Laboratories cool rotary evaporators, reflux condensers and jacketed vessels with tap water that runs to waste. They need a benchtop recirculating chiller: it keeps a few litres of water or water-glycol cold and circulates it through outside apparatus, all day if need be. Some apparatus is glass and bears little pressure. Some is open to the air, so the liquid must be drawn back as well as pushed out.

The user fills the chiller from above, sees the level from the front, sets the temperature there, and drains it without tilting it. Dust must be removable without tools. The chiller stands among other equipment, is wiped with ethanol, and is sold at a middle price: cost matters, but less than years of service.

| Subject | Target or limit |
|---|---|
| Volume | 2,000 a year |
| Cooling, room at 30 °C | at least 350 W at 20 °C and 100 W at -5 °C |
| Steadiness | within 1 K, also at part load |
| Liquid | -5 to 60 °C |
| Content | runs with 1.2 l, takes at least 3 l |
| Outlet pressure | at least 0.3 bar, never above 0.5 bar |
| Suction at the return | at least 0.1 bar |
| Free flow | at least 10 l/min |
| Size with all fittings | 250 wide, 510 deep, 430 mm high |
| Mass, empty | at most 27 kg |
| Liquid connections | M16x1 male, with fittings for 8 mm hose |
| Load on a connection | 80 N sideways at the hose end; 2.5 Nm on its nut |
| Mains and data | 230 V, IEC C14 inlet; RS 232 and USB-B |
| Protection | IP 21; stands on a 10° slope |
| Refrigerant, if any | warming potential below 150 |

**Design reasoning**

**What the numbers ask for**

The apparatus gives up to 400 W to the liquid if I leave some margin. At 10 l/min that warms the liquid by 400 / (4,186 x 0.167) = 0.6 K, so the flow target is sensible. Thermoelectric modules would need no refrigerant, but at a coefficient of performance near 0.5 they draw 800 W and leave 1,200 W to blow away. A vapour-compression circuit with a 200 W compressor leaves about 600 W. I choose that, with propane (R290), whose warming potential is below 5. The charge is 70 g, and the relay that switches the compressor must be fully sealed because propane burns.

**Three blocks in a row**

The large pieces are the tank, the compressor and the condenser with its fans. Side by side, even with their narrow sides across, tank rim and compressor take 164 + 112 = 276 mm, over the 250 allowed. Stacked, the compressor reaches 190 mm above the bench, and tank plus pump motor need another 297: 487 mm, over 430. So they stand one behind the other: tank in front, where the user reads and drains it, then compressor, condenser and fans. The cover is 220 wide and 430 deep.

A galvanised bulkhead parts the tank from the compressor. Its wing walls the mains board off from the hoses and cold lines.

**Air from below, out at the back**

Two 120 mm fans draw room air through 44 slots in the base, past the compressor and through the fins. A duct takes it to about 1,040 holes in the rear panel, so warm air does not return to the condenser. For a 10 K rise, 600 W needs 600 / (1.2 x 1,005 x 10) = 0.05 m³/s. The condenser has 66 aluminium fins of 250 x 43 mm, about 1.3 m² on both faces after the tube holes.

The dust filter lies under the base on two rails and slides out to the right, through a notch in the cover's skirt. A filter inside the case would mean taking the cover off.

**Holding the temperature**

Switching the compressor on and off is the cheap way. After a stop, the pressures must even out through the capillary before it can restart. Three minutes' rest with 100 W of load warms 1.2 l by 100 x 180 / (4,186 x 1.2) = 3.6 K. So the compressor runs on, and a solenoid valve is pulsed open to send hot gas into the evaporator and trim the cooling. A capillary of 0.9 mm bore and 1.63 m length drops the pressure; its length is an estimate to be settled on a sample.

The evaporator is a spiral of 8 x 0.9 mm stainless 316 tube along the tank's walls. About 2.1 m lies below the lowest mark, which gives 0.05 m². Its legs leave through troughs in the tank's rim, so the lid lifts off without opening the brazed circuit.

**One motor that pushes and draws**

A pump outside the tank needs a magnetic coupling or a shaft seal, which wears and leaks, and another cold housing to lag. I put the pump in the liquid and the motor above the lid. The shaft passes the lid above the overflow, so it needs no seal.

Two impellers share the 6 mm shaft. At 3,200 rpm the 50 mm one has a tip speed of 8.4 m/s, and half the density times its square is 0.35 bar. The 34 mm one gives 0.16 bar; it takes liquid from the return and throws it into the tank, which stirs the bath. A second motor would do the same at more cost. A blocked outlet should then stay below 0.5 bar without a relief valve.

The pump hood's top lies 6 mm below the lowest mark and keeps air from being drawn down. Impellers and casings are glass-filled PPS, and the bush that guides the shaft's lower end is PEEK.

**Tank, level and drain**

The tank is injection-moulded polypropylene with 3 mm walls, 1° of draft and moulded hose spigots. A welded stainless tank would need seams and three welded spigots on each of 2,000 units. A 10 mm foam jacket leaks about 0.17 m² x 4 W/m²K x 35 K = 24 W at -5 °C.

A glass sight tube behind a slot in the front panel shows the level between marks 106 mm apart. The drain sits 11 mm below the tank's floor. An overflow opens about 9 mm above the top mark and also vents the tank.

**Making 2,000 a year**

Cover, front panel, brackets and lid are cut by laser, and all but the lid are folded; these quantities don't pay for large press tools. The rear panel and base have many repeated holes and go to the turret punch. Of the steel parts, only the filter rails are stamped, as their step is too low for the brake's usual tools. Ports, barbs and drain fittings are turned from stainless bar. Refrigerant tubes are bent on a CNC bender, with straight ends for brazed sockets.

I buy the compressor, fans, valve, high-pressure switch, drier, pump motor, probe, float switch, mains inlet, hoses and clamps.

**Order of assembly**

The base gets its studs, nuts and rails, then the bulkhead, the jacketed tank and the compressor. The evaporator with its lines is brazed on the bench and lowered in; so is the condenser. The last joints are brazed behind the bulkhead, away from foam and plastic. Fans, duct and power board follow. The lid goes on as one unit with pump, motor and sensors, then the sight tube, panels, hoses and wiring, and last the cover, cap and filter.

**Check against the brief**

- Volume: the processes suit 2,000 a year, but the hours for brazing and assembly are still to be worked out. Price: not costed; the parts list must be priced before release.
- Cooling: to be tested. I expect 400 W at 20 °C and 140 W at -10 °C. The cold figure is the doubtful one, because the capillary is fixed and can suit only one of the two. If 100 W at -5 °C is missed, an expansion valve must replace it.
- Steadiness: to be tested.
- Liquid from -5 to 60 °C: the materials suit it; both ends are to be tested, as a hot bath raises the pressure at the compressor's inlet.
- Content: met. With the room for coil and pump taken off, the tank holds about 1.0 l at the low mark and 3.5 l at the high one.
- Pressure and suction: 0.35 and 0.16 bar worked out. At the lowest mark the 250 mm lift to the outlet leaves 0.33 bar, close to the 0.3 asked; to be tested, and the 50 mm impeller must grow if it falls short.
- Free flow: to be tested. The 6.8 mm bores of the two barbs are the narrowest places and take 0.11 bar each at 10 l/min. At 15 l/min they would take 0.24 bar each, so there is little to spare above the target.
- Size: met. 224.4 mm over the screw heads, 460 mm from cover to barb tips, 386 mm over the cap.
- Mass: to be weighed; the budget is 24.5 kg empty.
- Connections: M16x1 and 8 mm hose, met. Under 80 N at its tip the barb's neck sees 80 x 20 / 33 = 48 MPa; 316 yields at about 205. The sheet around the port plate, and the nut at 2.5 Nm, are to be tested.
- Mains and data: the three connectors are met, all at the rear; the data link is to be tested.
- IP 21: no opening to fans or mains passes a 12.5 mm sphere, as the widest slots are 11 mm; dripping water is to be tested.
- Slope: met. Even with its centre of gravity at the top of the cover, 10° shifts the weight by 66 mm, and the feet stand 88 mm from the middle. Tilted backwards with a full tank, it loses a little liquid through the overflow, which a hose must lead into a vessel.
- Refrigerant: met, below 5 against 150.
- Dust: met; the filter slides out by hand, but needs free bench on the right.
- Setting: five keys and the display window are at the front; the software is to be tested.
- Ethanol: stainless and polypropylene bear it; paint and polycarbonate keypad are to be tested.
- Years of service: not shown; the life of bush, motor and fans running all day is to be worked out.

Three more weak spots stay open. In a room at 32 °C I estimate 20 bar in the condenser, close to the 21 bar at which the switch stops the compressor; the condenser needs more fin area or air. Room air reaches the bath through the gap around the shaft, which a close ring must narrow. Condensate that gets past the foam leaves through four weep holes onto the bench; a drip tray must be added.

design.py (build123d, millimetres) builds the pieces and their assembly, and ends with product, the parts list, where each made piece names the folder of its shop programs. Its other words: bodies: what moves as one, the first standing still; joins: how the copies of a body hold; joints: a tree, each at 0 in the pose drawn; holds_by: the pair that keeps a setting, or hand, or load; stops: copies that meet at the end of a range; order: each copy with the way it comes from, and how far; show: about six seconds of the product at work; comes_out: pulls right out; in_place: wound, tied or threaded where it sits; yearly: how many are made in a year; spec: the ratings, loads, sizes and flows of such a product; harnesses: wires and cables with their ends, holds and runs, cut to length; fills: oil, gas, sand, potting or vacuum in a vessel, not drawn. Part 1 of 3:

FILE: design.py
"""Benchtop recirculating chiller: 400 W, R290, with a 3.5 l tank and a pressure and suction pump."""
from math import cos, radians, sin

from build123d import *


UP, DOWN, LEFT, RIGHT, FRONT, REAR = (0, 0, 1), (0, 0, -1), (-1, 0, 0), (1, 0, 0), (0, -1, 0), (0, 1, 0)
STANDING, HANGING = (Align.CENTER, Align.CENTER, Align.MIN), (Align.CENTER, Align.CENTER, Align.MAX)
CUT, SIDES = Mode.SUBTRACT, (-1, 1)

# Case
THICK, THIN, LIGHT = 1.52, 1.21, 0.91  # sheet of 16, 18 and 20 gauge
WIDTH, DEPTH, HEIGHT, COVER_BEND, SKIRT_Z, SKIRT_R = 220, 430, 375, 12.5, 18, 10
AIR_NOTCH_Y, AIR_NOTCH_Z = (-25, 165), 31.5
INNER_X = WIDTH / 2 - THICK
PANEL_Y, PANEL_Z, PANEL_GAP, PANEL_FOOT, PANEL_FLANGE, FLANGE_Z, RELIEF = 205, 29, 0.5, 34, 22, (50.5, 357), 1.5
BASE_Z, BASE_Y = PANEL_Z + THIN, PANEL_Y - THIN
FLOOR_Z = BASE_Z + THICK
BASE_SIDE_Y, BASE_SIDE_Z, BASE_END_X, BASE_END_Z = 202.5, 49, 98, 58
SCREW_Y, SCREW_Z = 195, (40, 350)
FOOT_X, FOOT_Y, FOOT_D, FOOT_WEB = 88, 185, (20, 24), 8
CLINCH_HOLE, STANDOFF_HOLE, STANDOFF, M4_HOLE, TAPPING_HOLE, TAPPING_PILOT = 5.4, 4.2, 10, 4.8, 4.5, 2.8
FLATS, KEYED_HOLE, FITTING_WASHER = 11, (12.2, 11.2, 4), 1  # an M12 shank with two flats can't turn in its hole
WEEP_D, WEEP_X, WEEP_Y = 6, 70, (-165, -35)  # condensate and spills leave the wet side here

# Front
KEYPAD_X, KEYPAD_Z, KEYPAD_STEP, FILM = 92, (254.5, 357), ((48, 254.5), (33.5, 267)), 0.3
KEYS, KEY, KEY_TRAVEL = [(-80.5, 345), (80.5, 345), (-17, 300), (0, 300), (17, 300)], 10, 0.3
PILLOW, KEY_HOLE = 0.3, 15
WINDOW, WINDOW_Z, PANE = (53, 17.5), 321.5, (57, 22, 1.5)
LEVEL_X, LEVEL_Y, SLOT, SLOT_Z = -85, -196.5, (10.5, 135), 159.5
TICKS, TICK_X = [108 + 26.5 * k for k in range(5)], (-77.5, -73.5)  # 1 l to 3.5 l
DRAIN_X, DRAIN_Z, DRAIN_NOTCH = 80, 45, 14.5
FILLER, COLLAR_D, COLLAR_H, NECK_D, NECK_BORE, SPOUT_D, CAP_D, CAP_H = (70, -133), 51, 3, 46, 41, 28, 55, 8
COLLAR_SEAL, COLLAR_GAP, SPOUT_Z, SPOUT_LEAD_IN = (50, 1.5), 1, 240, (3, 18)

# Rear
VENT_D, VENT_X, VENT_PITCH, VENT_COLUMNS, UPPER_VENT_Z, LOWER_VENT_Z = 4.5, 59, (5.5, 6.5), 30, 337, 139
PORT_X, PORT_Z, PORT_PITCH, PORT_SCREW_PITCH, PORT_NOTCH, PORT_NOTCH_Z = 8.5, 358.5, 55, 95, 80, 347
PORT_PLATE, TIE_X, TIE_Z = 2.66, 80, 364
INLET, INLET_CUT, ROCKER_Y, ROCKER_SWING = (88, 311), (26.5, 46.5), -15.5, 24
DATA_X, DSUB_Z, DSUB_PITCH, DSUB_CUT, USB_Z, USB_CUT = 77, 194, 25, (11, 19.5), 169, (11.5, 12.5)
OVERFLOW, CLIP_HOLE = (76, 128), 5.2

# Tank and level gauge
TANK_Y, TANK_Z, TANK, TANK_R, TANK_H, WALL, DRAFT = -92, 56, (176, 134), 22, 194, 3, 1
RIM, RIM_R, RIM_SCREW, LEG, SUMP_Y, SPILL_X, SPILL_Z = (206, 164), 7, (96, 75), (50, 45), -125, 47, 226
JACKET, JACKET_Z, GASKET, GASKET_GAP, PAD = 10, 246, 3, 2, 10
GASKET_OUTSIDE, GASKET_INSIDE, PAD_OUTLINE, PAD_WINDOW = (203, 161, 36), (185, 143, 27), (204, 160, 38), (42, 20, 2)
LID_T, LID_Z = 2.66, TANK_Z + TANK_H + GASKET_GAP
LID_TOP = LID_Z + LID_T
NIPPLE, NIPPLE_Z, PROBE, PROBE_Z = (-80, -110), (249, 270), (-66, -80), 80
FLOAT, FLOAT_Z, FLOAT_SIZE, FLOAT_TRAVEL = (-60, -124), 96, (25, 20), 6  # it opens 4 below the lowest tick
GLASS_D, GLASS_Z, LAMP = 7, (80, 243), (LEVEL_X + 12, -186)
GUIDE_X, GUIDE_Y, GUIDE_Z, GUIDE_LEG = (-100, -72), -175, (80, 242), (-68, -42)
SMALL_HOSE, DRAIN_HOSE, OVERFLOW_HOSE, LARGE_HOSE, HOSE_WALL, INSULATION = 6, 8, 9, 12, 2, (33, 9)

PUMP_X, PUMP_Z, ROTOR_ANGLE, CASING_H, CHAMBER_D, EYE_D, CHANNEL = -2, 62, 30, 13, 56, 20, 10
RISER_R, RISER_TUBE, RISER_TOP, EAR_R, EAR_ANGLES = 38, (14, 1.5), 285, 33, (60, 120, 240, 300)
CORING, CORING_D = (-31.5, 8.5), 5
PRESSURE_D, SUCTION_D, VANES, VANE_H, VANE_GAP, HUB_D, HUB_H, PIN_Z, PIN_D = 50, 34, 6, 6, 0.5, 11, 7.5, -4.5, 2
PLATE_Z, HOOD, HOOD_T, SPACER_H = PUMP_Z + 2 * CASING_H, (58, 68, 12), 2.28, 10
IMPELLER_Z, HOOD_Z = (PUMP_Z + WALL + VANE_GAP, PLATE_Z + THICK + VANE_GAP), PLATE_Z + THICK + SPACER_H
SHAFT_D, SHAFT_Z, SHAFT_FLAT, COUPLING_Z, COUPLING_D, COUPLING_H, SET_Z = 6, (58, 271.5), (2.5, 9), 262, 14, 20, (5, 15)
MOTOR_Z, MOTOR_D, MOTOR_H, MOTOR_PCD, BRIDGE, BRIDGE_SCREW = 290, 42, 60, 28, (40, 52, 84), 35

# Refrigeration
COMPRESSOR, SHELL, MOUNT_PITCH, MOUNT_H, MOUNT_PLATE, SLEEVE_H = (-5, 57), (140, 112, 142), (170, 70), 14, 2.5, 23
SUCTION_STUB, CHARGE_STUB, STUB_TOP, DISCHARGE_STUB = (24, 32), (-52, 68), 210, (-90, 72, 150)
COIL_TUBE, HAIRPIN_TUBE, LINE_TUBE, CAPILLARY_TUBE, SOCKET, LINE_BEND, LOOP_BEND = (8, 0.9), (7, 0.4), (6, 0.8), (2, 0.55), 7, 12, 18
COIL, COIL_BEND, COIL_PITCH, COIL_CORNERS, COIL_Z = (160, 118), 20, 10, 15, TANK_Z + 4.2  # 0.05 m2, all under the lowest tick
COIL_X, COIL_Y, COIL_TOP = (-55, -28), (-46, 5), TANK_Z + TANK_H - COIL_TUBE[0] / 2  # inlet and outlet leg: they rise, and run out under the lid
FIN, FIN_T, FIN_PITCH, FIN_COUNT, FIN_Y, FIN_Z, TUBE_PITCH, TUBE_COUNT = (250, 43), 0.2, 2, 66, 140.5, 203, 25, 10  # 1.3 m2
FIN_X = ((FIN_COUNT - 1) * FIN_PITCH + FIN_T) / 2
TUBE_Y, TUBE_Z = [FIN_Y + s * TUBE_PITCH / 2 for s in SIDES], [FIN_Z + TUBE_PITCH * (k - (TUBE_COUNT - 1) / 2) for k in range(TUBE_COUNT)]
TUBE_END_X, END_PLATE_Y, SHROUD_Y, SHROUD_TIP, FAN, FAN_H, FAN_PITCH = -76, FIN_Y - FIN[1] / 2, 172, 158, 120, 25, 105
DUCT_X, DUCT_Z, FAN_LEADS = (-104.5, 63.5), (74, 340), [(190, 148), (190, 245)]
CROSS, CROSS_ARM = (DISCHARGE_STUB[0], 96, TUBE_Z[-1]), 12
VALVE_Y, VALVE_ARM, VALVE_BODY, VALVE_COIL, VALVE_PITCH, VALVE_ARM_Z = 52, 22, (18, 24, 20), (26, 28, 30), 14, (309, 335)
DRIER_X, DRIER_Y, DRIER_L = -97, 114, 60
INTAKE_Y, INTAKE_HOLE, INTAKE_PITCH, INTAKE_COUNT = 70, (30, 11), (33, 13), (4, 11)
FILTER, FILTER_CORNER, FILTER_TAB, MESH = (180, 168), 6, (120, 7), (146, 156, 0.4)
FILTER_SEAL, FILTER_SEAL_H, FILTER_SQUEEZE = ((142, 152, 5), (136, 146, 2)), 3, 0.4
FILTER_Z = BASE_Z - LIGHT - MESH[2] - FILTER_SEAL_H + FILTER_SQUEEZE
RAIL_L, RAIL_W, RAIL_Y, RAIL_FLARE = 160, 12, FILTER[1] / 2 + 0.7, (10, 20)

# Electrics
PCB = 1.6
BULKHEAD_Y, BULKHEAD_X, BULKHEAD_STEP, CABLE_HOLE = TANK_Y + RIM[1] / 2 + 3, 104, (SPILL_X + 12, 214), (92, 291)
WING_X, WING_Y, WING_Z, WING_FLANGE, WING_HOLE = 54, END_PLATE_Y - 4, (240, 369), 84, (100, 251)
POWER_BOARD, POWER_AT, POWER_HOLES = (112, 106), (53, 315), [(x, y) for x in (-51, 51) for y in (-48, 48)]
DISPLAY_BOARD, DISPLAY_Z, DISPLAY_HOLES = (178, 62), 324, [(-67, 25), (67, 25), (-31, -26), (31, -26)]
DATA_BOARD, DATA_BOARD_X, DATA_BOARD_Z = (68, 30), 69, 193
POWER_PLUGS = {"mains": (46, 14), "compressor": (46, -28), "link": (-37, -27), "interface": (-33, -46), "fans": [(-20, -46), (-11, -46)], "valve": (3, -46)}
COVER_TAB = (88, 140, HEIGHT - THICK)
DISPLAY_PLUGS, DATA_PLUG = {"link": (74, -16), "pump": (-8, 24), "probe": (-54, -1), "float": (-38, 8), "lamp": (-68, -8)}, (27, 4)
EARTH_WASHER, EARTH_LUG, TERMINAL_Z, INLET_DEPTH, INLET_TABS = 0.5, 0.8, 105, 26, {"L": (-7, -4), "N": (7, -4), "PE": (-6, -17)}


def at(x, y, z, way=UP):
    """A place on a face, with z pointing along way."""
    return Plane((x, y, z), z_dir=way).location


def behind(place, depth):
    """The same place on the far side of sheets that are depth thick."""
    return place * Location((0, 0, -depth), (180, 0, 0))


def polar(r, angle):
    return r * cos(radians(angle)), r * sin(radians(angle))


def upright(x, y, z, way):
    """A frame on a front or rear face, with y pointing up."""
    return Plane((x, y, z), x_dir=RIGHT if way == FRONT else LEFT, z_dir=way).location


COVER_SCREWS = [at(s * WIDTH / 2, e * SCREW_Y, z, (s, 0, 0)) for z in SCREW_Z for e in SIDES for s in SIDES]
FEET = [at(s * FOOT_X, e * FOOT_Y, PANEL_Z, DOWN) for e in SIDES for s in SIDES]
PANEL_SCREWS = [at(s * 25, e * FOOT_Y, PANEL_Z, DOWN) for e in SIDES for s in SIDES]
PORTS = [at(PORT_X + s * PORT_PITCH / 2, BASE_Y, PORT_Z, REAR) for s in SIDES]  # OUT, IN
PORT_SCREWS = [at(PORT_X + s * PORT_SCREW_PITCH / 2, PANEL_Y, PORT_Z, REAR) for s in SIDES]
TIE_SCREWS = [at(s * TIE_X, PANEL_Y, TIE_Z, REAR) for s in SIDES]
JACK_SCREWS = [at(DATA_X, PANEL_Y, DSUB_Z + s * DSUB_PITCH / 2, REAR) for s in SIDES]
CORD_CLIPS = [upright(VENT_X - column * VENT_PITCH[0], PANEL_Y, LOWER_VENT_Z - 3 * VENT_PITCH[1], REAR) * Rot(Z=turn) for column, turn in ((7, 100), (15, 210))]
DRAIN, OVERFLOW_AT, INLET_AT = upright(DRAIN_X, -BASE_Y, DRAIN_Z, FRONT), upright(OVERFLOW[0], PANEL_Y, OVERFLOW[1], REAR), upright(INLET[0], PANEL_Y, INLET[1], REAR)
TANK_SCREWS = [at(s * LEG[0], TANK_Y + e * LEG[1], BASE_Z, DOWN) for e in SIDES for s in SIDES]
LID_SCREWS = [at(s * RIM_SCREW[0], TANK_Y + e * RIM_SCREW[1], LID_TOP) for e in SIDES for s in SIDES]
BULKHEAD_STUDS, WING_SCREW = [at(s * 95, BULKHEAD_Y - 10, BASE_Z) for s in SIDES], at(WING_FLANGE - 8, WING_Y + THIN, 346, REAR)
CONDENSER_STUDS = [at(s * (FIN_X + 11), END_PLATE_Y + 21, BASE_Z) for s in SIDES]
GUIDE_STUDS = [at(sum(GUIDE_LEG) / 2 + s * 7, GUIDE_Y - 14, BASE_Z) for s in SIDES]
EARTH_STUDS, PANEL_STUD = [at(94, y, BASE_Z) for y in (145, 120)], at(INNER_X, PANEL_Y - 12, 258, LEFT)
EARTH_LUGS = [place * Pos(Z=THICK + EARTH_WASHER) for place in EARTH_STUDS] + [PANEL_STUD * Pos(Z=THIN + EARTH_WASHER)]
MOUNTS = [at(COMPRESSOR[0] + s * MOUNT_PITCH[0] / 2, COMPRESSOR[1] + e * MOUNT_PITCH[1] / 2, BASE_Z) for e in SIDES for s in SIDES]
SHROUD_SCREWS = [at(s * (FIN_X + 2 * THIN), SHROUD_TIP + 6, FIN_Z + e * 105, (s, 0, 0)) for s in SIDES for e in SIDES]
VALVE_SCREWS = [at(CROSS[0], VALVE_Y + s * VALVE_PITCH / 2, CROSS[2] - VALVE_BODY[2] / 2 - THIN, DOWN) for s in SIDES]
FANS = [upright(0, SHROUD_Y + LIGHT, FIN_Z + s * (FAN + 1) / 2, REAR) for s in SIDES]  # lower, upper
FAN_SCREWS = [behind(fan * Pos(s * FAN_PITCH / 2, e * FAN_PITCH / 2), LIGHT + THIN) for fan in FANS for s in SIDES for e in SIDES]
PUMP, ROTOR = Pos(PUMP_X, TANK_Y), Location((PUMP_X, TANK_Y, 0), (0, 0, ROTOR_ANGLE))
RISERS = [(PUMP_X + s * RISER_R, TANK_Y) for s in SIDES]  # supply, return
PAD_HOLES = [(SPOUT_D - 1, FILLER), (20, NIPPLE), *[(18, place) for place in (PROBE, FLOAT, (PUMP_X, TANK_Y))], *[(RISER_TUBE[0] + 1, place) for place in RISERS]]
PAD_WINDOWS = [PUMP * Pos(0, s * (BRIDGE_SCREW - 1)) for s in SIDES]  # for the bridge's feet
EARS = [polar(EAR_R, angle) for angle in EAR_ANGLES]
MOTOR_HOLES = [polar(MOTOR_PCD / 2, angle) for angle in (45, 135, 225, 315)]
BRIDGE_SCREWS = [PUMP * Pos(0, s * BRIDGE_SCREW, LID_TOP + THICK) for s in SIDES]
DISTRIBUTOR_AT = Plane((COIL_X[0], COIL_Y[1], COIL_TOP), x_dir=RIGHT, z_dir=REAR).location
DISPLAY_AT = upright(0, -PANEL_Y + STANDOFF + PCB, DISPLAY_Z, FRONT)
POWER_PLACE = Plane((WING_X + STANDOFF, *POWER_AT), x_dir=REAR, z_dir=RIGHT).location
DATA_PLACE = Plane((DATA_BOARD_X, BASE_Y - 0.3 - DATA_BOARD[1] / 2, DATA_BOARD_Z), x_dir=UP, z_dir=RIGHT).location
DISPLAY_POSTS = [DISPLAY_AT * Pos(x, y, PCB + STANDOFF) * Rot(X=180) for x, y in DISPLAY_HOLES]
POWER_POSTS = [POWER_PLACE * Pos(x, y, -STANDOFF) for x, y in POWER_HOLES]
TIE_MOUNTS = [Plane((WING_FLANGE - 7, WING_Y - THIN, WING_Z[0] + 9), x_dir=UP, z_dir=FRONT).location,
              *[Plane((FIN_X + THIN, END_PLATE_Y + 7, TUBE_Z[k] + TUBE_PITCH / 2), x_dir=REAR, z_dir=RIGHT).location for k in (2, 5, 4)],
              Plane((-FIN_X, WING_HOLE[0], sum(VALVE_ARM_Z) / 2), x_dir=UP, z_dir=RIGHT).location,
              Plane((96, BASE_Y, 160), x_dir=DOWN, z_dir=FRONT).location]
KEY_PLACES = [upright(x, -PANEL_Y + STANDOFF, z, FRONT) for x, z in KEYS]
UPPER_VENTS = [(VENT_X - c * VENT_PITCH[0], UPPER_VENT_Z - (r + c % 2 / 2) * VENT_PITCH[1]) for c in range(VENT_COLUMNS) for r in range(28 - c % 2)
               if not (7 <= c <= 14 and 16 < r + c % 2 / 2 < 25)]  # a square is left blank
LOWER_VENTS = [(VENT_X - c * VENT_PITCH[0], LOWER_VENT_Z - (r + (1 - c % 2) / 2) * VENT_PITCH[1]) for c in range(VENT_COLUMNS) for r in range(9 + c % 2)]
RAILS = [Location((0, INTAKE_Y + s * RAIL_Y, BASE_Z), (0, 0, 90 - 90 * s)) for s in SIDES]
FILTER_STOP = at(-FILTER[0] / 2 - 2, INTAKE_Y, FLOOR_Z, DOWN)


# ---------------------------------------------------------------- shared features
def folded(plane, corners, t, start, end, radius=None):
    """Sheet of thickness t, bent along its middle line through corners."""
    with BuildPart() as sheet:
        with BuildSketch(plane.offset(start)):
            with BuildLine():
                FilletPolyline(corners, radius=(radius or t) + t / 2)
            trace(line_width=t)
        extrude(amount=end - start)
    return sheet.part


def turned(outline):
    """A round piece from its half section, (radius, z)."""
    with BuildPart() as piece:
        with BuildSketch(Plane.XZ):
            with BuildLine():
                Polyline(outline, close=True)
            make_face()
        revolve(axis=Axis.Z)
    return piece.part


def ring(d, bore, start, end):
    return turned([(bore / 2, start), (d / 2, start), (d / 2, end), (bore / 2, end)])


def drilled(d, depth):
    """What a twist drill takes away under z = 0."""
    return turned([(0, 0), (d / 2, 0), (d / 2, -depth), (0, -depth - 0.3 * d)])


def holes(places, d, reach=4):
    """Holes through the sheet of the piece that is being built."""
    with Locations(*places):
        Cylinder(d / 2, 2 * reach, mode=CUT)


def keyed_hole(place):
    with BuildPart() as room:
        with BuildSketch(Plane(place)):
            RectangleRounded(*KEYED_HOLE)
        extrude(amount=2 * THICK, both=True)
    return room.part


def block(x, y, z, mode=Mode.ADD):
    """A box between two values on each axis."""
    with Locations((min(x), min(y), min(z))):
        Box(*(abs(b - a) for a, b in (x, y, z)), align=Align.MIN, mode=mode)


def route(corners, radius):
    with BuildLine() as line:
        FilletPolyline(corners, radius=radius) if len(corners) > 2 else Line(corners)
    return line.wire()


def tube(path, d, wall):
    with BuildPart() as piece:
        with BuildSketch(Plane(path @ 0, z_dir=path % 0)):
            Circle(d / 2)
            Circle(d / 2 - wall, mode=CUT)
        sweep(path=path, is_frenet=True)
    return piece.part


def barbs(crest, root, start, pitch, count):
    """Outline of hose barbs from z = start to the tip."""
    flank = 0.8 if pitch > 0 else -0.8
    return [point for k in range(count) for point in ((root / 2, start + k * pitch), (crest / 2, start + k * pitch + flank))] + [(root / 2, start + count * pitch)]


# ---------------------------------------------------------------- case
def make_cover():
    x, top = (WIDTH - THICK) / 2, HEIGHT - THICK / 2
    with BuildPart() as cover:
        add(folded(Plane.XZ, [(-x, SKIRT_Z), (-x, top), (x, top), (x, SKIRT_Z)], THICK, -DEPTH / 2, DEPTH / 2, COVER_BEND))
        fillet(cover.edges().filter_by(Axis.X).group_by(Axis.Z)[0], SKIRT_R)
        with BuildSketch(Plane.YZ):
            with Locations((sum(AIR_NOTCH_Y) / 2, 0)):
                RectangleRounded(AIR_NOTCH_Y[1] - AIR_NOTCH_Y[0], 2 * AIR_NOTCH_Z, 2)
        extrude(amount=WIDTH, both=True, mode=CUT)
        holes(COVER_SCREWS, M4_HOLE)
        holes([at(*FILLER, HEIGHT)], NECK_D + 0.5)
    return cover.part


def panel(side):
    """Front (-1) or rear (1): a face with a foot under the base and a flange at each side."""
    y, x, z, edge = side * (PANEL_Y - THIN / 2), INNER_X - THIN / 2, PANEL_Z + THIN / 2, INNER_X - PANEL_GAP
    with BuildPart() as sheet:
        add(folded(Plane.YZ, [(y, HEIGHT - THICK - PANEL_GAP), (y, z), (side * (PANEL_Y - PANEL_FOOT), z)], THIN, -edge, edge))
        fillet(sheet.edges().filter_by(Axis.Y).group_by(Axis.Z)[-1], COVER_BEND - PANEL_GAP)
        for s in SIDES:
            block((s * (INNER_X - 3 * THIN), s * WIDTH), (0, side * DEPTH), (FLANGE_Z[0] - RELIEF, FLANGE_Z[1] + RELIEF), CUT)
        tip = side * (PANEL_Y - PANEL_FLANGE)
        add(folded(Plane.XY, [(-x, tip), (-x, y), (x, y), (x, tip)], THIN, *FLANGE_Z))
        holes(COVER_SCREWS[4:], CLINCH_HOLE)
        holes(FEET + PANEL_SCREWS, M4_HOLE)
    return sheet.part


def make_front_panel(ticks=True):
    with BuildPart() as front:
        add(panel(-1))
        with BuildSketch(Plane.XZ.offset(PANEL_Y)):
            with Locations((LEVEL_X, SLOT_Z)):
                RectangleRounded(*SLOT, 3)
            with Locations((0, WINDOW_Z)):
                RectangleRounded(PANE[0] + 0.4, PANE[1] + 0.4, 1)
            with Locations(*KEYS):
                RectangleRounded(KEY_HOLE, KEY_HOLE, 2)
            with Locations((DRAIN_X, DRAIN_Z)):
                Circle(DRAIN_NOTCH / 2)
                Rectangle(DRAIN_NOTCH, DRAIN_Z, align=(Align.CENTER, Align.MAX))
        extrude(amount=-4 * THIN, mode=CUT)
        holes(DISPLAY_POSTS, STANDOFF_HOLE)
        for z in TICKS if ticks else ():
            block(TICK_X, (-PANEL_Y, -PANEL_Y + 0.3), (z - 0.3, z + 0.3), CUT)
    return front.part


def make_rear_panel(vents=True):
    with BuildPart() as rear:
        add(panel(1))
        with BuildSketch(Plane.XZ.offset(-PANEL_Y)):
            with Locations((PORT_X, HEIGHT)):
                RectangleRounded(PORT_NOTCH, 2 * (HEIGHT - PORT_NOTCH_Z), 3)
            with Locations(INLET):
                Rectangle(*INLET_CUT)
            with Locations((DATA_X, DSUB_Z)):
                RectangleRounded(*DSUB_CUT, 3)
            with Locations((DATA_X, USB_Z)):
                Rectangle(*USB_CUT)
        extrude(amount=THIN, mode=CUT)
        holes(PORT_SCREWS + TIE_SCREWS, M4_HOLE)
        holes(JACK_SCREWS, 3.1)
        add(keyed_hole(OVERFLOW_AT), mode=CUT)
        holes([PANEL_STUD], 4)
        if vents:
            holes([at(x, PANEL_Y, z, REAR) for x, z in UPPER_VENTS + LOWER_VENTS], VENT_D)
    return rear.part


def make_base():
    """A tray with the air intake."""
    x, y, z = INNER_X - THICK / 2, BASE_Y - THICK / 2, BASE_Z + THICK / 2
    with BuildPart() as base:
        add(folded(Plane.XZ, [(-x, BASE_SIDE_Z), (-x, z), (x, z), (x, BASE_SIDE_Z)], THICK, -BASE_SIDE_Y, BASE_SIDE_Y))
        for s in SIDES:
            block((-BASE_END_X - 2, BASE_END_X + 2), (s * (BASE_Y - 3 * THICK), s * DEPTH), (0, HEIGHT), CUT)
        add(folded(Plane.YZ, [(-y, BASE_END_Z), (-y, z), (y, z), (y, BASE_END_Z)], THICK, -BASE_END_X, BASE_END_X))
        with Locations((0, INTAKE_Y, z)), GridLocations(*INTAKE_PITCH, *INTAKE_COUNT):
            Box(*INTAKE_HOLE, THICK, mode=CUT)
        holes(COVER_SCREWS[:4] + FEET + PANEL_SCREWS + TANK_SCREWS, CLINCH_HOLE)
        holes(BULKHEAD_STUDS + CONDENSER_STUDS + GUIDE_STUDS + EARTH_STUDS + [FILTER_STOP], 4)
        holes(MOUNTS, 6)
        holes([at(s * WEEP_X, weep, z) for s in SIDES for weep in WEEP_Y], WEEP_D)
        add(keyed_hole(DRAIN), mode=CUT)
    return base.part


def make_filter_rail():
    """A Z under the base; the ends of its ledge slope down to lead the filter in."""
    x, top, (dx, dz) = RAIL_L / 2 + 1, FILTER_Z - BASE_Z, polar(*RAIL_FLARE)
    ledge, low = top - LIGHT / 2, top - LIGHT
    with BuildPart() as rail:
        with BuildSketch(Plane.YZ) as section:
            Polygon((RAIL_W, 0), (0, 0), (0, top), (-RAIL_W, top), (-RAIL_W, low), (LIGHT, low), (LIGHT, -LIGHT), (RAIL_W, -LIGHT), align=None)
            for radius, corners in ((LIGHT, ((0, top), (LIGHT, -LIGHT))), (2 * LIGHT, ((0, 0), (LIGHT, low)))):
                fillet([section.vertices().sort_by_distance(corner)[0] for corner in corners], radius)
        extrude(amount=RAIL_L / 2, both=True)
        add(folded(Plane.XZ, [(-x - dx, ledge - dz), (-x, ledge), (x, ledge), (x + dx, ledge - dz)], LIGHT, 2, RAIL_W))
    return rail.part


def make_foot():
    with BuildPart() as foot:
        Cone(FOOT_D[1] / 2, FOOT_D[0] / 2, PANEL_Z, align=STANDING)
        fillet(foot.edges().sort_by(Axis.Z)[-1], 1.5)
        with Locations((0, 0, PANEL_Z)):
            CounterBoreHole(M4_HOLE / 2, 6, PANEL_Z - FOOT_WEB)
    return foot.part


def keypad_outline():
    half = [(KEYPAD_X, KEYPAD_Z[1]), (KEYPAD_X, KEYPAD_Z[0]), *KEYPAD_STEP]
    with BuildSketch() as film:
        Polygon(*[(-x, y) for x, y in half], *half[::-1], align=None)
        fillet(film.vertices(), 4)
        with Locations((0, WINDOW_Z)):
            RectangleRounded(*WINDOW, 1, mode=CUT)
    return film.sketch


def pillows():
    with BuildPart() as raised:
        with BuildSketch():
            with Locations(*KEYS):
                RectangleRounded(KEY + 2 * PILLOW, KEY + 2 * PILLOW, 1 + PILLOW)
        extrude(amount=PILLOW, taper=45)
    return raised.part


def make_keypad():
    """Polycarbonate film, with a pillow embossed over each switch."""
    with BuildPart() as keypad:
        extrude(keypad_outline(), FILM, UP)
        add(Pos(Z=FILM) * pillows())
        add(pillows(), mode=CUT)
    return keypad.part


def make_display_window():
    with BuildPart() as pane:
        with BuildSketch():
            RectangleRounded(*PANE[:2], 1)
        extrude(amount=PANE[2])
    return pane.part


def make_filter_frame():
    x, (length, width, _) = FILTER[0] / 2, FILTER_SEAL[1]
    with BuildPart() as frame:
        block((-x, x - 4), (-FILTER[1] / 2, FILTER[1] / 2), (0, LIGHT))
        chamfer(frame.edges().filter_by(Axis.Z).group_by(Axis.X)[0], FILTER_CORNER)
        add(folded(Plane.XZ, [(0, LIGHT / 2), (x, LIGHT / 2), (x, -FILTER_TAB[1])], LIGHT, -FILTER_TAB[0] / 2, FILTER_TAB[0] / 2))
        with BuildSketch():
            with GridLocations(length / 2 + 3, 0, 2, 1):
                RectangleRounded(length / 2 - 3, width, 4)
        extrude(amount=LIGHT, mode=CUT)
    return frame.part


def slab(length, width, height):
    with BuildPart() as piece:
        Box(length, width, height, align=STANDING)
    return piece.part


def foam_frame(outside, inside, thickness):
    with BuildPart() as frame:
        with BuildSketch():
            RectangleRounded(*outside)
            RectangleRounded(*inside, mode=CUT)
        extrude(amount=thickness)
    return frame.part


def make_filter_seal():
    return foam_frame(*FILTER_SEAL, FILTER_SEAL_H)


def make_bulkhead():
    """Parts the tank from the compressor. Its wing reaches up to the cover and walls the power board off from the hoses and cold lines."""
    x, y, z, flange = WING_X + THIN / 2, BULKHEAD_Y + THIN / 2, FLOOR_Z + THIN / 2, WING_Y - THIN / 2
    with BuildPart() as wall:
        add(folded(Plane.YZ, [(BULKHEAD_Y - 18, z), (y, z), (y, WING_Z[0])], THIN, -BULKHEAD_X, BULKHEAD_X))
        block((-WIDTH, BULKHEAD_STEP[0]), (-DEPTH, DEPTH), (BULKHEAD_STEP[1], HEIGHT), CUT)
        add(folded(Plane.XY, [(BULKHEAD_X, y), (x, y), (x, flange), (WING_FLANGE, flange)], THIN, *WING_Z))
        holes(BULKHEAD_STUDS, M4_HOLE)
        holes([WING_SCREW], CLINCH_HOLE)
        holes(POWER_POSTS, STANDOFF_HOLE)
        holes([at(CABLE_HOLE[0], y, CABLE_HOLE[1], REAR), at(x, *WING_HOLE, RIGHT)], 12)
    return wall.part


# ---------------------------------------------------------------- tank
def tub(wall, top):
    """The tank's room, grown by wall, up to the height top above its floor."""
    with BuildPart() as body:
        with BuildSketch(Plane.XY.offset(-wall)):
            RectangleRounded(TANK[0] + 2 * wall, TANK[1] + 2 * wall, TANK_R + wall)
        extrude(amount=top + wall, taper=-DRAFT)
        fillet(body.edges().group_by(Axis.Z)[0], 3 + wall)
    return body.part


SUMPS = [(s * DRAIN_X, SUMP_Y - TANK_Y, DRAIN_Z - TANK_Z) for s in SIDES]  # level, drain
SPILL = at(SPILL_X, TANK[1] / 2 + 4, SPILL_Z - TANK_Z, REAR)
SPIGOTS = [(at(*SUMPS[0], FRONT), SMALL_HOSE, 24), (at(*SUMPS[1], FRONT), DRAIN_HOSE, 24), (SPILL, OVERFLOW_HOSE, 28)]  # place, hose, length
TROUGH_R = COIL_TUBE[0] / 2 + 0.15
JACKET_NOTCHES = [((SPILL_X - 10, SPILL_X + 10), SPILL_Z - 10), ((COIL_X[0] - 8, COIL_X[1] + 8), COIL_TOP - 8)]  # x, lowest z


def troughs(grow, end):
    """Two channels in the rear rim, in which the evaporator's legs lie; the gasket closes them."""
    r = TROUGH_R + grow
    with BuildPart() as channels:
        with BuildSketch(Plane.XZ.offset(-TANK[1] / 2)):
            with Locations(*[(x, COIL_TOP - TANK_Z) for x in COIL_X]):
                Circle(r)
                Trapezoid(2 * r, 2 * TROUGH_R, 90 + DRAFT, align=(Align.CENTER, Align.MIN))
        extrude(amount=TANK[1] / 2 - end)
        block((-WIDTH, WIDTH), (0, DEPTH), (TANK_H, HEIGHT), CUT)
    return channels.part


def tank_room():
    """What the liquid fills: the tub and its two sumps."""
    with BuildPart() as room:
        add(tub(0, TANK_H))
        with Locations(*[(x, y, z - 3.5) for x, y, z in SUMPS]):
            Cone(3.3, 3.7, 24, align=STANDING)
    return room.part


def make_tank():
    leg = TANK_Z - FLOOR_Z
    with BuildPart() as tank:
        add(tub(WALL, TANK_H))
        with BuildSketch(Plane.XY.offset(TANK_H - WALL)):
            RectangleRounded(*RIM, RIM_R)
        extrude(amount=WALL)
        add(troughs(WALL, RIM[1] / 2))
        add(troughs(0, RIM[1] / 2), mode=CUT)
        with Locations((0, 0, TANK_H)), GridLocations(2 * RIM_SCREW[0], 2 * RIM_SCREW[1], 2, 2):
            Cone(4.05, 4.25, 10, align=HANGING)
            Cylinder(4, GASKET_GAP, align=STANDING)  # sets the gasket's squeeze
            Hole(1.7, 12)
        with Locations((0, 0, -leg)), GridLocations(2 * LEG[0], 2 * LEG[1], 2, 2):
            Cone(4.8, 5.2, leg - 1, align=STANDING)
            Cone(1.95, 1.7, leg - WALL, align=STANDING, mode=CUT)
        with Locations(*[(x, y, z - 6.5) for x, y, z in SUMPS]):
            Cone(6, 6.4, 23, align=STANDING)
        for place, hose, length in SPIGOTS:
            with Locations(place):
                Cone(0.6 * hose, 0.6 * hose - 0.25, length, align=STANDING)  # 1.2 times the hose's bore; these three bear no pressure
                Cone(0.6 * hose - 2.1, 0.6 * hose - 1.8, length, align=STANDING, mode=CUT)
        holes([SPILL], 1.2 * OVERFLOW_HOSE - 4.2)
        add(tank_room(), mode=CUT)
    return tank.part


def make_tank_jacket():
    top = JACKET_Z - TANK_Z
    with BuildPart() as jacket:
        add(tub(WALL + JACKET, top))
        add(tub(WALL, top), mode=CUT)
        with Locations((0, 0, FLOOR_Z - TANK_Z)), GridLocations(2 * LEG[0], 2 * LEG[1], 2, 2):
            Cone(12, 13, TANK_Z - FLOOR_Z - WALL - 1, align=STANDING)  # stands on the base
            Cone(6.2, 5.5, TANK_Z - FLOOR_Z, align=STANDING, mode=CUT)
        with BuildSketch():
            with Locations(*[(x, y - 24) for x, y, z in SUMPS]):
                SlotOverall(65, 18, rotation=90)
        extrude(amount=-20, mode=CUT)
        for x, z in JACKET_NOTCHES:
            block(x, (0, TANK[1]), (z - TANK_Z, top), CUT)
    return jacket.part


def make_lid_gasket():  # closed-cell EPDM
    return foam_frame(GASKET_OUTSIDE, GASKET_INSIDE, GASKET)


def make_tank_lid():
    """Lifts off on four screws with the pump, the probe and the float switch; the evaporator stays in the tank."""
    with BuildPart() as lid:
        with BuildSketch(Plane.XY.offset(LID_Z)):
            with Locations((0, TANK_Y)):
                RectangleRounded(*RIM, RIM_R)
        extrude(amount=LID_T)
        holes(LID_SCREWS, M4_HOLE)
        holes(BRIDGE_SCREWS, 4, 5)  # M4
        for d, places in ((SPOUT_D + 4, [FILLER]), (SHAFT_D + 1, [(PUMP_X, TANK_Y)]), (GLASS_D + 0.1, [NIPPLE]), (8.2, [PROBE, FLOAT]), (RISER_TUBE[0] + 0.1, RISERS)):
            holes([at(x, y, LID_Z) for x, y in places], d)
    return lid.part


def make_lid_pad():
    with BuildPart() as pad:
        with BuildSketch():
            with Locations((0, TANK_Y)):
                RectangleRounded(*PAD_OUTLINE)
            with Locations(*PAD_WINDOWS):
                RectangleRounded(*PAD_WINDOW, mode=CUT)
            for d, place in PAD_HOLES:
                with Locations(place):
                    Circle(d / 2, mode=CUT)
        extrude(amount=PAD)
    return pad.part


NECK_H = HEIGHT - SPOUT_Z
SPOUT = [(SPOUT_D / 2 + 1.5, -51), (SPOUT_D / 2, SPOUT_LEAD_IN[1] - NECK_H), (SPOUT_D / 2 - SPOUT_LEAD_IN[0], -NECK_H)]
NECK_INSIDE = [(NECK_BORE / 2 + 0.8, COLLAR_H), (NECK_BORE / 2, COLLAR_H - 1.5), (NECK_BORE / 2 - 0.2, -20), (SPOUT_D / 2 - 0.5, -50), *[(r - 2, z) for r, z in SPOUT[1:]]]


def make_filler_neck():
    """A funnel that snaps into the cover on a foam ring; its pointed spout finds the hole in the lid pad."""
    r = NECK_D / 2
    snap = [(r, COLLAR_GAP), (r, -THICK - 0.1), (r + 0.7, -THICK - 0.1), (r + 0.7, -THICK - 0.7), (r - 0.1, -6)]
    outside = [(COLLAR_D / 2 - 0.4, COLLAR_H), (COLLAR_D / 2, COLLAR_H - 0.4), (COLLAR_D / 2, COLLAR_GAP), *snap, (r - 0.3, -21), *SPOUT]
    return turned(outside + NECK_INSIDE[::-1])


def make_collar_seal():
    return ring(COLLAR_SEAL[0], NECK_D, 0, COLLAR_SEAL[1])


CAP_STEP, CAP_PLUG, CAP_BEAD = 3, 11, 0.2


def make_fill_cap():
    r, step, roof = NECK_BORE / 2, CAP_STEP, CAP_H - 3
    skirt = [(CAP_D / 2, CAP_H), (CAP_D / 2, step), (COLLAR_D / 2, step), (COLLAR_D / 2, 0.4), (COLLAR_D / 2 - 0.4, 0), (COLLAR_D / 2 - 1.4, 0), (COLLAR_D / 2 - 1.5, roof)]
    plug = [(r, roof), (r - 0.2, -5), (r + CAP_BEAD, -6), (r + CAP_BEAD, -7.5), (r - 1, -CAP_PLUG), (r - 1.9, -CAP_PLUG), (r - 2.1, roof)]  # with its sealing bead
    with BuildPart() as cap:
        add(turned([(0, CAP_H), *skirt, *plug, (0, roof)]))
        fillet(cap.edges().filter_by(GeomType.CIRCLE).sort_by(Axis.Z)[-1], 1.2)
    return cap.part


def make_sight_tube():
    return ring(GLASS_D, GLASS_D - 2, 0, GLASS_Z[1] - GLASS_Z[0])


def make_level_guide():
    """A black corner behind the sight tube, which it holds by the hose ends. It stands on the base and leans on the tank's jacket."""
    y, tip, low, high, foot = GUIDE_Y - THIN / 2, -BASE_Y + 1, GUIDE_Z[0] + THIN / 2, GUIDE_Z[1] - THIN / 2, FLOOR_Z + THIN / 2
    with BuildPart() as guide:
        add(folded(Plane.XY, [(GUIDE_X[0] - 3, tip), (GUIDE_X[0] - 3, y), (GUIDE_LEG[1], y)], THIN, GUIDE_Z[0] + 4, GUIDE_Z[1] - 4))
        add(folded(Plane.YZ, [(y, SLOT_Z), (y, high), (tip, high)], THIN, GUIDE_X[0], GUIDE_LEG[0] + 2))
        add(folded(Plane.YZ, [(y, SLOT_Z), (y, low), (tip, low)], THIN, *GUIDE_X))
        add(folded(Plane.YZ, [(y, SLOT_Z), (y, foot), (tip + 4, foot)], THIN, *GUIDE_LEG))
        holes([at(LEVEL_X, LEVEL_Y, z) for z in GUIDE_Z], SMALL_HOSE + 2 * HOSE_WALL)
        block((LEVEL_X - 4, LEVEL_X + 4), (-DEPTH, LEVEL_Y), (0, HEIGHT), CUT)
        holes([at(*LAMP, high)], 5.1)
        holes(GUIDE_STUDS, 4.3)
    return guide.part


def make_level_nipple():
    return ring(GLASS_D, GLASS_D - 2, 0, NIPPLE_Z[1] - NIPPLE_Z[0])


# ---------------------------------------------------------------- fittings: z = 0 is the face that they bear on
SEAT_D, SEAT_H = 12.7, 1.15  # grips an O-ring 10 x 1.5 by its rim, and squeezes it by 23%
PORT_H, PORT_BORE, BARB_COLLAR, BARB_BORE, NUT_AF, NUT_Z, NUT_BORE = 14, 9, 2.5, 6.8, 19, (-10.5, 2.5), 11.8
DRAIN_FLANGE, DRAIN_BORE, DRAIN_THREAD, DRAIN_SHANK, PLUG_HEAD, PLUG_L, PLUG_KEY = 4.2, 5, 12.5, 14, 4, 10.5, 5
DRAIN_SEAT, DRAIN_LEAD_IN, PLUG_NECK = (9, 3), 0.6, (3.3, 2.15)  # an O-ring 6.5 x 1.5 stays in the plug's neck, and the seat squeezes it by 20%
PLUG_SOCKET, PLUG_PILOT, STUB_BORE, STUB_SHANK = 2.5, 3, 7.5, 10
PORT_OUTLINE = [(7.4, PORT_H), (8, PORT_H - 0.6), (8, 5), (7.2, 5), (7.2, 3), (8, 3), (8, 0), (7, 0), (7, -5), (6.1, -5), *barbs(13.6, 12.2, -9, -5, 3)]  # M16x1
BARB_OUTLINE = [*barbs(9.6, 8.4, 12, 5, 3)[::-1], (4.2, 7), (5.75, 7), (5.75, BARB_COLLAR), (7.25, BARB_COLLAR), (7.25, 0)]  # for DN 8 hose
DRAIN_OUTLINE = [(6.7, DRAIN_FLANGE), (7, DRAIN_FLANGE - 0.3), (7, 0), (6, 0), (6, 0.6 - DRAIN_SHANK), (5.4, -DRAIN_SHANK), (4.1, -DRAIN_SHANK), *barbs(9.4, 8.2, -17, -4, 3)]  # M12x1
PLUG_OUTLINE = [(9.5, PLUG_HEAD), (10, PLUG_HEAD - 0.5), (10, 0), (PLUG_NECK[0], 0), (PLUG_NECK[0], -PLUG_NECK[1]), (4, -PLUG_NECK[1]), (4, 0.6 - PLUG_L), (3.4, -PLUG_L)]  # M8x1
STUB_OUTLINE = [(5.6, 18), (6, 17.6), (6, 2), (7.6, 2), (8, 1.6), (8, 0), (6, 0), (6, 0.6 - STUB_SHANK), (5.4, -STUB_SHANK), (4.8, -STUB_SHANK),
                *barbs(10.7, 9.6, -13, -4, 3)]  # M12x1; its nut, 10.9 inside, passes the barbs
RISER_L = RISER_TOP - PLATE_Z
RISER_BARBS = [*barbs(13.6, 12.6, RISER_L - 15, 5, 3)[::-1], (6.3, RISER_L - 20), (RISER_TUBE[0] / 2, RISER_L - 21)]
CLIP_GROOVE = (19, WALL + 0.1, 1.3)  # DIN 471 20: diameter, lower wall, width
BUSH_NOSE = IMPELLER_Z[1] - HUB_H - 0.2 - PUMP_Z - CASING_H  # the rotor is set 0.2 off this stop
BUSH_OUTLINE = [(HUB_D / 2, BUSH_NOSE), (HUB_D / 2, 6), (EYE_D / 2 - 0.4, 6), (EYE_D / 2 - 0.1, 5.7), (EYE_D / 2 - 0.1, WALL), (EYE_D / 2 + 0.03, WALL - 0.5), (EYE_D / 2 + 0.03, 0), (12, 0), (12, -1)]
DISTRIBUTOR_OUTLINE, DISTRIBUTOR_BORE, DISTRIBUTOR_ROOF, BYPASS_Z = [(2.7, -SOCKET), (3, 0.3 - SOCKET), (3, 0), (7, 0), (7, 21)], 4, 14, 10


def bored(outline, bore):
    return turned([(bore / 2, outline[0][1]), *outline, (bore / 2, outline[-1][1])])


def flats(length):
    """What is milled off an M12 shank."""
    with BuildPart() as waste:
        for s in SIDES:
            block((-6, 6), (s * FLATS / 2, s * 7), (-length, 0))
    return waste.part


def make_port_plate():
    with BuildPart() as plate:
        with BuildSketch():
            RectangleRounded(PORT_SCREW_PITCH + 14, 27, 2)
            with GridLocations(PORT_PITCH, 0, 2, 1):
                Circle(7.05, mode=CUT)
            with GridLocations(PORT_SCREW_PITCH, 0, 2, 1):
                Circle(2, mode=CUT)  # M4
        extrude(amount=-PORT_PLATE)
    return plate.part


def make_port():
    with BuildPart() as port:
        add(bored(PORT_OUTLINE, PORT_BORE))
        with Locations((0, 0, PORT_H)):
            Hole(SEAT_D / 2, SEAT_H)
    return port.part


def make_hose_barb():
    return bored(BARB_OUTLINE, BARB_BORE)


def hexagon(af, start, end):
    """A hexagon with its corners chamfered at both ends."""
    with BuildPart() as piece:
        with BuildSketch(Plane.XY.offset(start)):
            RegularPolygon(af / 2, 6, major_radius=False)
        extrude(amount=end - start)
        add(turned([(0, start), (af * 0.48, start), (af * 0.6, start + af * 0.07), (af * 0.6, end - af * 0.07), (af * 0.48, end), (0, end)]), mode=Mode.INTERSECT)
    return piece.part


def make_union_nut():
    with BuildPart() as union:
        add(hexagon(NUT_AF, *NUT_Z))
        Hole(NUT_BORE / 2)
        with Locations(at(0, 0, NUT_Z[0], DOWN)):
            CounterBoreHole(7.5, 8, -NUT_Z[0] - 2, -NUT_Z[0])  # M16x1
    return union.part


def make_drain_socket():
    with BuildPart() as socket:
        add(bored(DRAIN_OUTLINE, DRAIN_BORE))
        with Locations((0, 0, DRAIN_FLANGE)):
            CounterSinkHole(DRAIN_SEAT[0] / 2, (DRAIN_SEAT[0] + DRAIN_LEAD_IN) / 2, DRAIN_SEAT[1], 60)
            Hole(4, DRAIN_THREAD)  # M8x1
            Hole(3.5, DRAIN_THREAD + 2)
        add(flats(DRAIN_SHANK), mode=CUT)
    return socket.part


def make_drain_plug():
    with BuildPart() as plug:
        add(bored(PLUG_OUTLINE, 0))
        with BuildSketch(Plane.XY.offset(PLUG_HEAD)):
            RegularPolygon(PLUG_KEY / 2, 6, major_radius=False)
        extrude(amount=-PLUG_SOCKET, mode=CUT)
        add(Pos(Z=PLUG_HEAD) * drilled(PLUG_KEY, PLUG_PILOT), mode=CUT)  # room for the broach's chips
    return plug.part


def make_overflow_stub():
    with BuildPart() as stub:
        add(bored(STUB_OUTLINE, STUB_BORE))
        with Locations((0, 0, STUB_OUTLINE[0][1])):
            Hole(4.75, 14)
        add(flats(STUB_SHANK), mode=CUT)
    return stub.part


# ---------------------------------------------------------------- pump
def volute(grow):
    """The chamber, with a channel that leaves it at a tangent and ends under a riser."""
    with BuildSketch() as shape:
        Circle(CHAMBER_D / 2 + grow)
        SlotCenterPoint(((RISER_R + 12) / 2, -9), (RISER_R, 0), CHANNEL + 2 * grow)
    return shape.sketch


def casing_room():
    with BuildPart() as room:
        extrude(Pos(Z=CASING_H) * volute(0), WALL - CASING_H, taper=DRAFT)
    return room.part


def make_pump_casing(reamed=True):
    """Two are stacked, half a turn apart: the lower is the pressure chamber, the upper leads the return to the suction impeller."""
    with BuildPart() as casing:
        with BuildSketch(Plane.XY.offset(CASING_H)):
            with PolarLocations(0, 2):
                add(volute(WALL))  # the upper casing's floor roofs the lower one's channel
            with Locations(*EARS):
                Circle(4)
        extrude(amount=-CASING_H, taper=DRAFT)
        add(casing_room(), mode=CUT)
        Hole(EYE_D / 2 if reamed else EYE_D / 2 - 0.5)
        with Locations((-RISER_R, 0)):
            Cone(CHANNEL / 2 - 0.2, CHANNEL / 2, CASING_H, align=STANDING, mode=CUT)
        with Locations((*CORING, WALL)):
            Cone(CORING_D / 2 - 0.2, CORING_D / 2, CASING_H - WALL, align=STANDING, mode=CUT)  # keeps the walls even
        with Locations(*EARS):
            Cone(1.85, 1.7, CASING_H, align=STANDING, mode=CUT)
    return casing.part


def impeller(d, finished=True):
    """Back-swept vanes under a disc; the hub reaches down through the eye."""
    with BuildPart() as wheel:
        with BuildSketch(Plane.XY.offset(VANE_H)):
            with PolarLocations(0, VANES):
                with BuildLine(mode=Mode.PRIVATE) as vane:
                    RadiusArc((EYE_D / 2 - 1, 0), polar(d / 2 - 1.2, -d), d / 2)
                SlotArc(vane.wire(), 2)
        extrude(amount=-VANE_H, taper=DRAFT)
        with Locations((0, 0, VANE_H)):
            Cylinder(d / 2, 2, align=STANDING)
            Cone(HUB_D / 2, HUB_D / 2 + 0.2, VANE_H + HUB_H, align=HANGING)
        if finished:
            Hole(SHAFT_D / 2 + 0.015)
            holes([at(0, 0, PIN_Z, RIGHT)], PIN_D, HUB_D)
        else:
            with Locations((0, 0, -HUB_H)):
                Cone(2.7, 2.5, HUB_H + VANE_H + 2, align=STANDING, mode=CUT)
    return wheel.part


def make_pressure_impeller():
    return impeller(PRESSURE_D)


def make_suction_impeller():
    return impeller(SUCTION_D)


def make_pump_plate():
    with BuildPart() as plate:
        with BuildSketch() as outline:
            Circle(EAR_R + 5)
            SlotCenterToCenter(2 * RISER_R, RISER_TUBE[0] + 7)
            Circle(EYE_D / 2, mode=CUT)
            with GridLocations(2 * RISER_R, 0, 2, 1):
                Circle(RISER_TUBE[0] / 2 + 0.05, mode=CUT)
            with Locations(*EARS):
                Circle(1.7, mode=CUT)
        extrude(amount=THICK)
    return plate.part

def make_pump_hood():
    """Lies over the suction impeller, so that it draws no air down at the lowest level."""
    with BuildPart() as hood:
        with BuildSketch():
            RectangleRounded(*HOOD)
            Circle(SHAFT_D / 2 + 1, mode=CUT)
            with Locations(*EARS):
                Circle(1.5, mode=CUT)  # M3
        extrude(amount=HOOD_T)
    return hood.part


def make_riser():
    d, wall = RISER_TUBE
    return bored([*RISER_BARBS, (d / 2, 0)], d - 2 * wall)


def make_pump_bush():
    d, z, width = CLIP_GROOVE
    with BuildPart() as bush:
        add(bored(BUSH_OUTLINE, SHAFT_D + 0.1))
        add(ring(EYE_D, d, z, z + width), mode=CUT)
    return bush.part


def make_pump_shaft():
    with BuildPart() as shaft:
        with Locations((0, 0, SHAFT_Z[0])):
            Cylinder(SHAFT_D / 2, SHAFT_Z[1] - SHAFT_Z[0], align=STANDING)
        holes([at(0, 0, z + PIN_Z, RIGHT) for z in IMPELLER_Z], PIN_D - 0.02)
        block((SHAFT_FLAT[0], SHAFT_D), (-SHAFT_D, SHAFT_D), (SHAFT_Z[1] - SHAFT_FLAT[1], SHAFT_Z[1]), CUT)
    return shaft.part


def make_coupling():
    with BuildPart() as coupling:
        add(ring(COUPLING_D, SHAFT_D + 0.03, 0, COUPLING_H))
        holes([at(COUPLING_D / 2, 0, z, RIGHT) for z in SET_Z], 4, COUPLING_D / 2)
    return coupling.part


def make_motor_bridge():
    width, wall, foot = BRIDGE[0] / 2, BRIDGE[1] / 2, BRIDGE[2] / 2
    low, high = LID_TOP + THICK / 2, MOTOR_Z - THICK / 2
    with BuildPart() as bridge:
        add(folded(Plane.YZ, [(-foot, low), (-wall, low), (-wall, high), (wall, high), (wall, low), (foot, low)], THICK, -width, width))
        holes([at(0, 0, high)], 16.2)
        holes([at(x, y, high) for x, y in MOTOR_HOLES], 3.4)
        holes([at(0, s * BRIDGE_SCREW, low) for s in SIDES], M4_HOLE)
    return bridge.part


# ---------------------------------------------------------------- refrigeration
def evaporator_path():
    """Down the inlet leg, round the tank's walls in a rising spiral, and up the outlet leg."""
    lap = [(s * COIL[0] / 2, TANK_Y + e * COIL[1] / 2) for s, e in ((-1, -1), (1, -1), (1, 1), (-1, 1))]
    spiral = [(*lap[k % 4], COIL_Z + k * COIL_PITCH / 4) for k in range(COIL_CORNERS)]
    inlet, outlet = ([(x, COIL_Y[1], COIL_TOP), (x, COIL_Y[0], COIL_TOP), (x, COIL_Y[0], z)] for x, z in zip(COIL_X, (COIL_Z, COIL_Z + COIL_CORNERS * COIL_PITCH / 4)))
    return route(inlet + spiral + outlet[::-1], COIL_BEND)


CAPILLARY_R, CAPILLARY_PITCH, CAPILLARY_TURNS, CAPILLARY_Z, CAPILLARY_PAD = 20, 2.5, 10.5, 285, (20, 20, 7)
CAPILLARY_X, CAPILLARY_Y = COIL_X[0] - CAPILLARY_PITCH * CAPILLARY_TURNS, BULKHEAD_Y + 9


def capillary_path():
    x, y, z, rear = CAPILLARY_X, CAPILLARY_Y, CAPILLARY_Z, CAPILLARY_Y + 2 * CAPILLARY_R
    with BuildLine() as line:
        FilletPolyline((DRIER_X, DRIER_Y - DRIER_L + SOCKET, TUBE_Z[0]), (DRIER_X, rear - 5, TUBE_Z[0]), (x, y, TUBE_Z[0]), (x, y, z), radius=10)
        add(Edge.make_helix(CAPILLARY_PITCH, COIL_X[0] - x, CAPILLARY_R, lefthand=True).moved(Plane((x, y + CAPILLARY_R, z), x_dir=FRONT, z_dir=RIGHT).location))
        FilletPolyline((COIL_X[0], rear, z), (COIL_X[0], rear, COIL_TOP), (COIL_X[0], COIL_Y[1] + DISTRIBUTOR_ROOF, COIL_TOP), radius=10)
    return line.wire()


def u_path(end, turn):
    """A U in the condenser, between two neighbouring tubes."""
    half = TUBE_PITCH / 2
    with BuildLine() as line:
        Line((end, 0, -half), (turn, 0, -half))
        TangentArc((turn, 0, -half), (turn, 0, half), tangent=(turn - end, 0, 0))
        Line((turn, 0, half), (end, 0, half))
    return line.wire()


INSIDE_TUBE_X = TUBE_END_X + SOCKET
HAIRPIN, RETURN_BEND = u_path(TUBE_END_X, FIN_X + 3), u_path(INSIDE_TUBE_X, TUBE_END_X - 4)
BYPASS_Y = COIL_Y[1] + BYPASS_Z
# The compressor sways on its grommets: both of its lines run in wide loops.
DISCHARGE_LOOP = [(DISCHARGE_STUB[1] - SOCKET, DISCHARGE_STUB[2]), (110, DISCHARGE_STUB[2]), (110, 112), (10, 112), (10, 230), (CROSS[1], 230), (CROSS[1], CROSS[2] - CROSS_ARM + SOCKET)]
SUCTION_LOOP = [(COIL_X[1], SUCTION_STUB[1], COIL_TOP), (COIL_X[1], SUCTION_STUB[1], 324), (COIL_X[1], 88, 324), (COIL_X[1], 88, 215),
                (SUCTION_STUB[0], 88, 215), (SUCTION_STUB[0], 88, 324), (*SUCTION_STUB, 324)]
DISCHARGE_LINE = route([(CROSS[0], y, z) for y, z in DISCHARGE_LOOP], LINE_BEND)
SUCTION_LINE = route([(COIL_X[1], COIL_Y[1] - SOCKET, COIL_TOP), *SUCTION_LOOP, (*SUCTION_STUB, STUB_TOP - SOCKET)], LOOP_BEND)
CONDENSER_LINE = route([(CROSS[0], CROSS[1] + CROSS_ARM - SOCKET, CROSS[2]), (CROSS[0], TUBE_Y[0], CROSS[2]), (INSIDE_TUBE_X, TUBE_Y[0], CROSS[2])], LINE_BEND)
BYPASS_LINE = route([(CROSS[0], VALVE_Y - VALVE_ARM + SOCKET, CROSS[2]), (CROSS[0], BYPASS_Y, CROSS[2]), (CROSS[0], BYPASS_Y, COIL_TOP), (COIL_X[0] - 2.5, BYPASS_Y, COIL_TOP)], LINE_BEND)
LIQUID_LINE = route([(INSIDE_TUBE_X, TUBE_Y[0], TUBE_Z[0]), (DRIER_X, TUBE_Y[0], TUBE_Z[0]), (DRIER_X, DRIER_Y - SOCKET, TUBE_Z[0])], LINE_BEND)
CHARGE_L, PINCH = 70, 12


def make_evaporator():
    return tube(evaporator_path(), *COIL_TUBE)


def make_capillary():
    return tube(capillary_path(), *CAPILLARY_TUBE)


def make_hairpin():
    return tube(HAIRPIN, *HAIRPIN_TUBE)
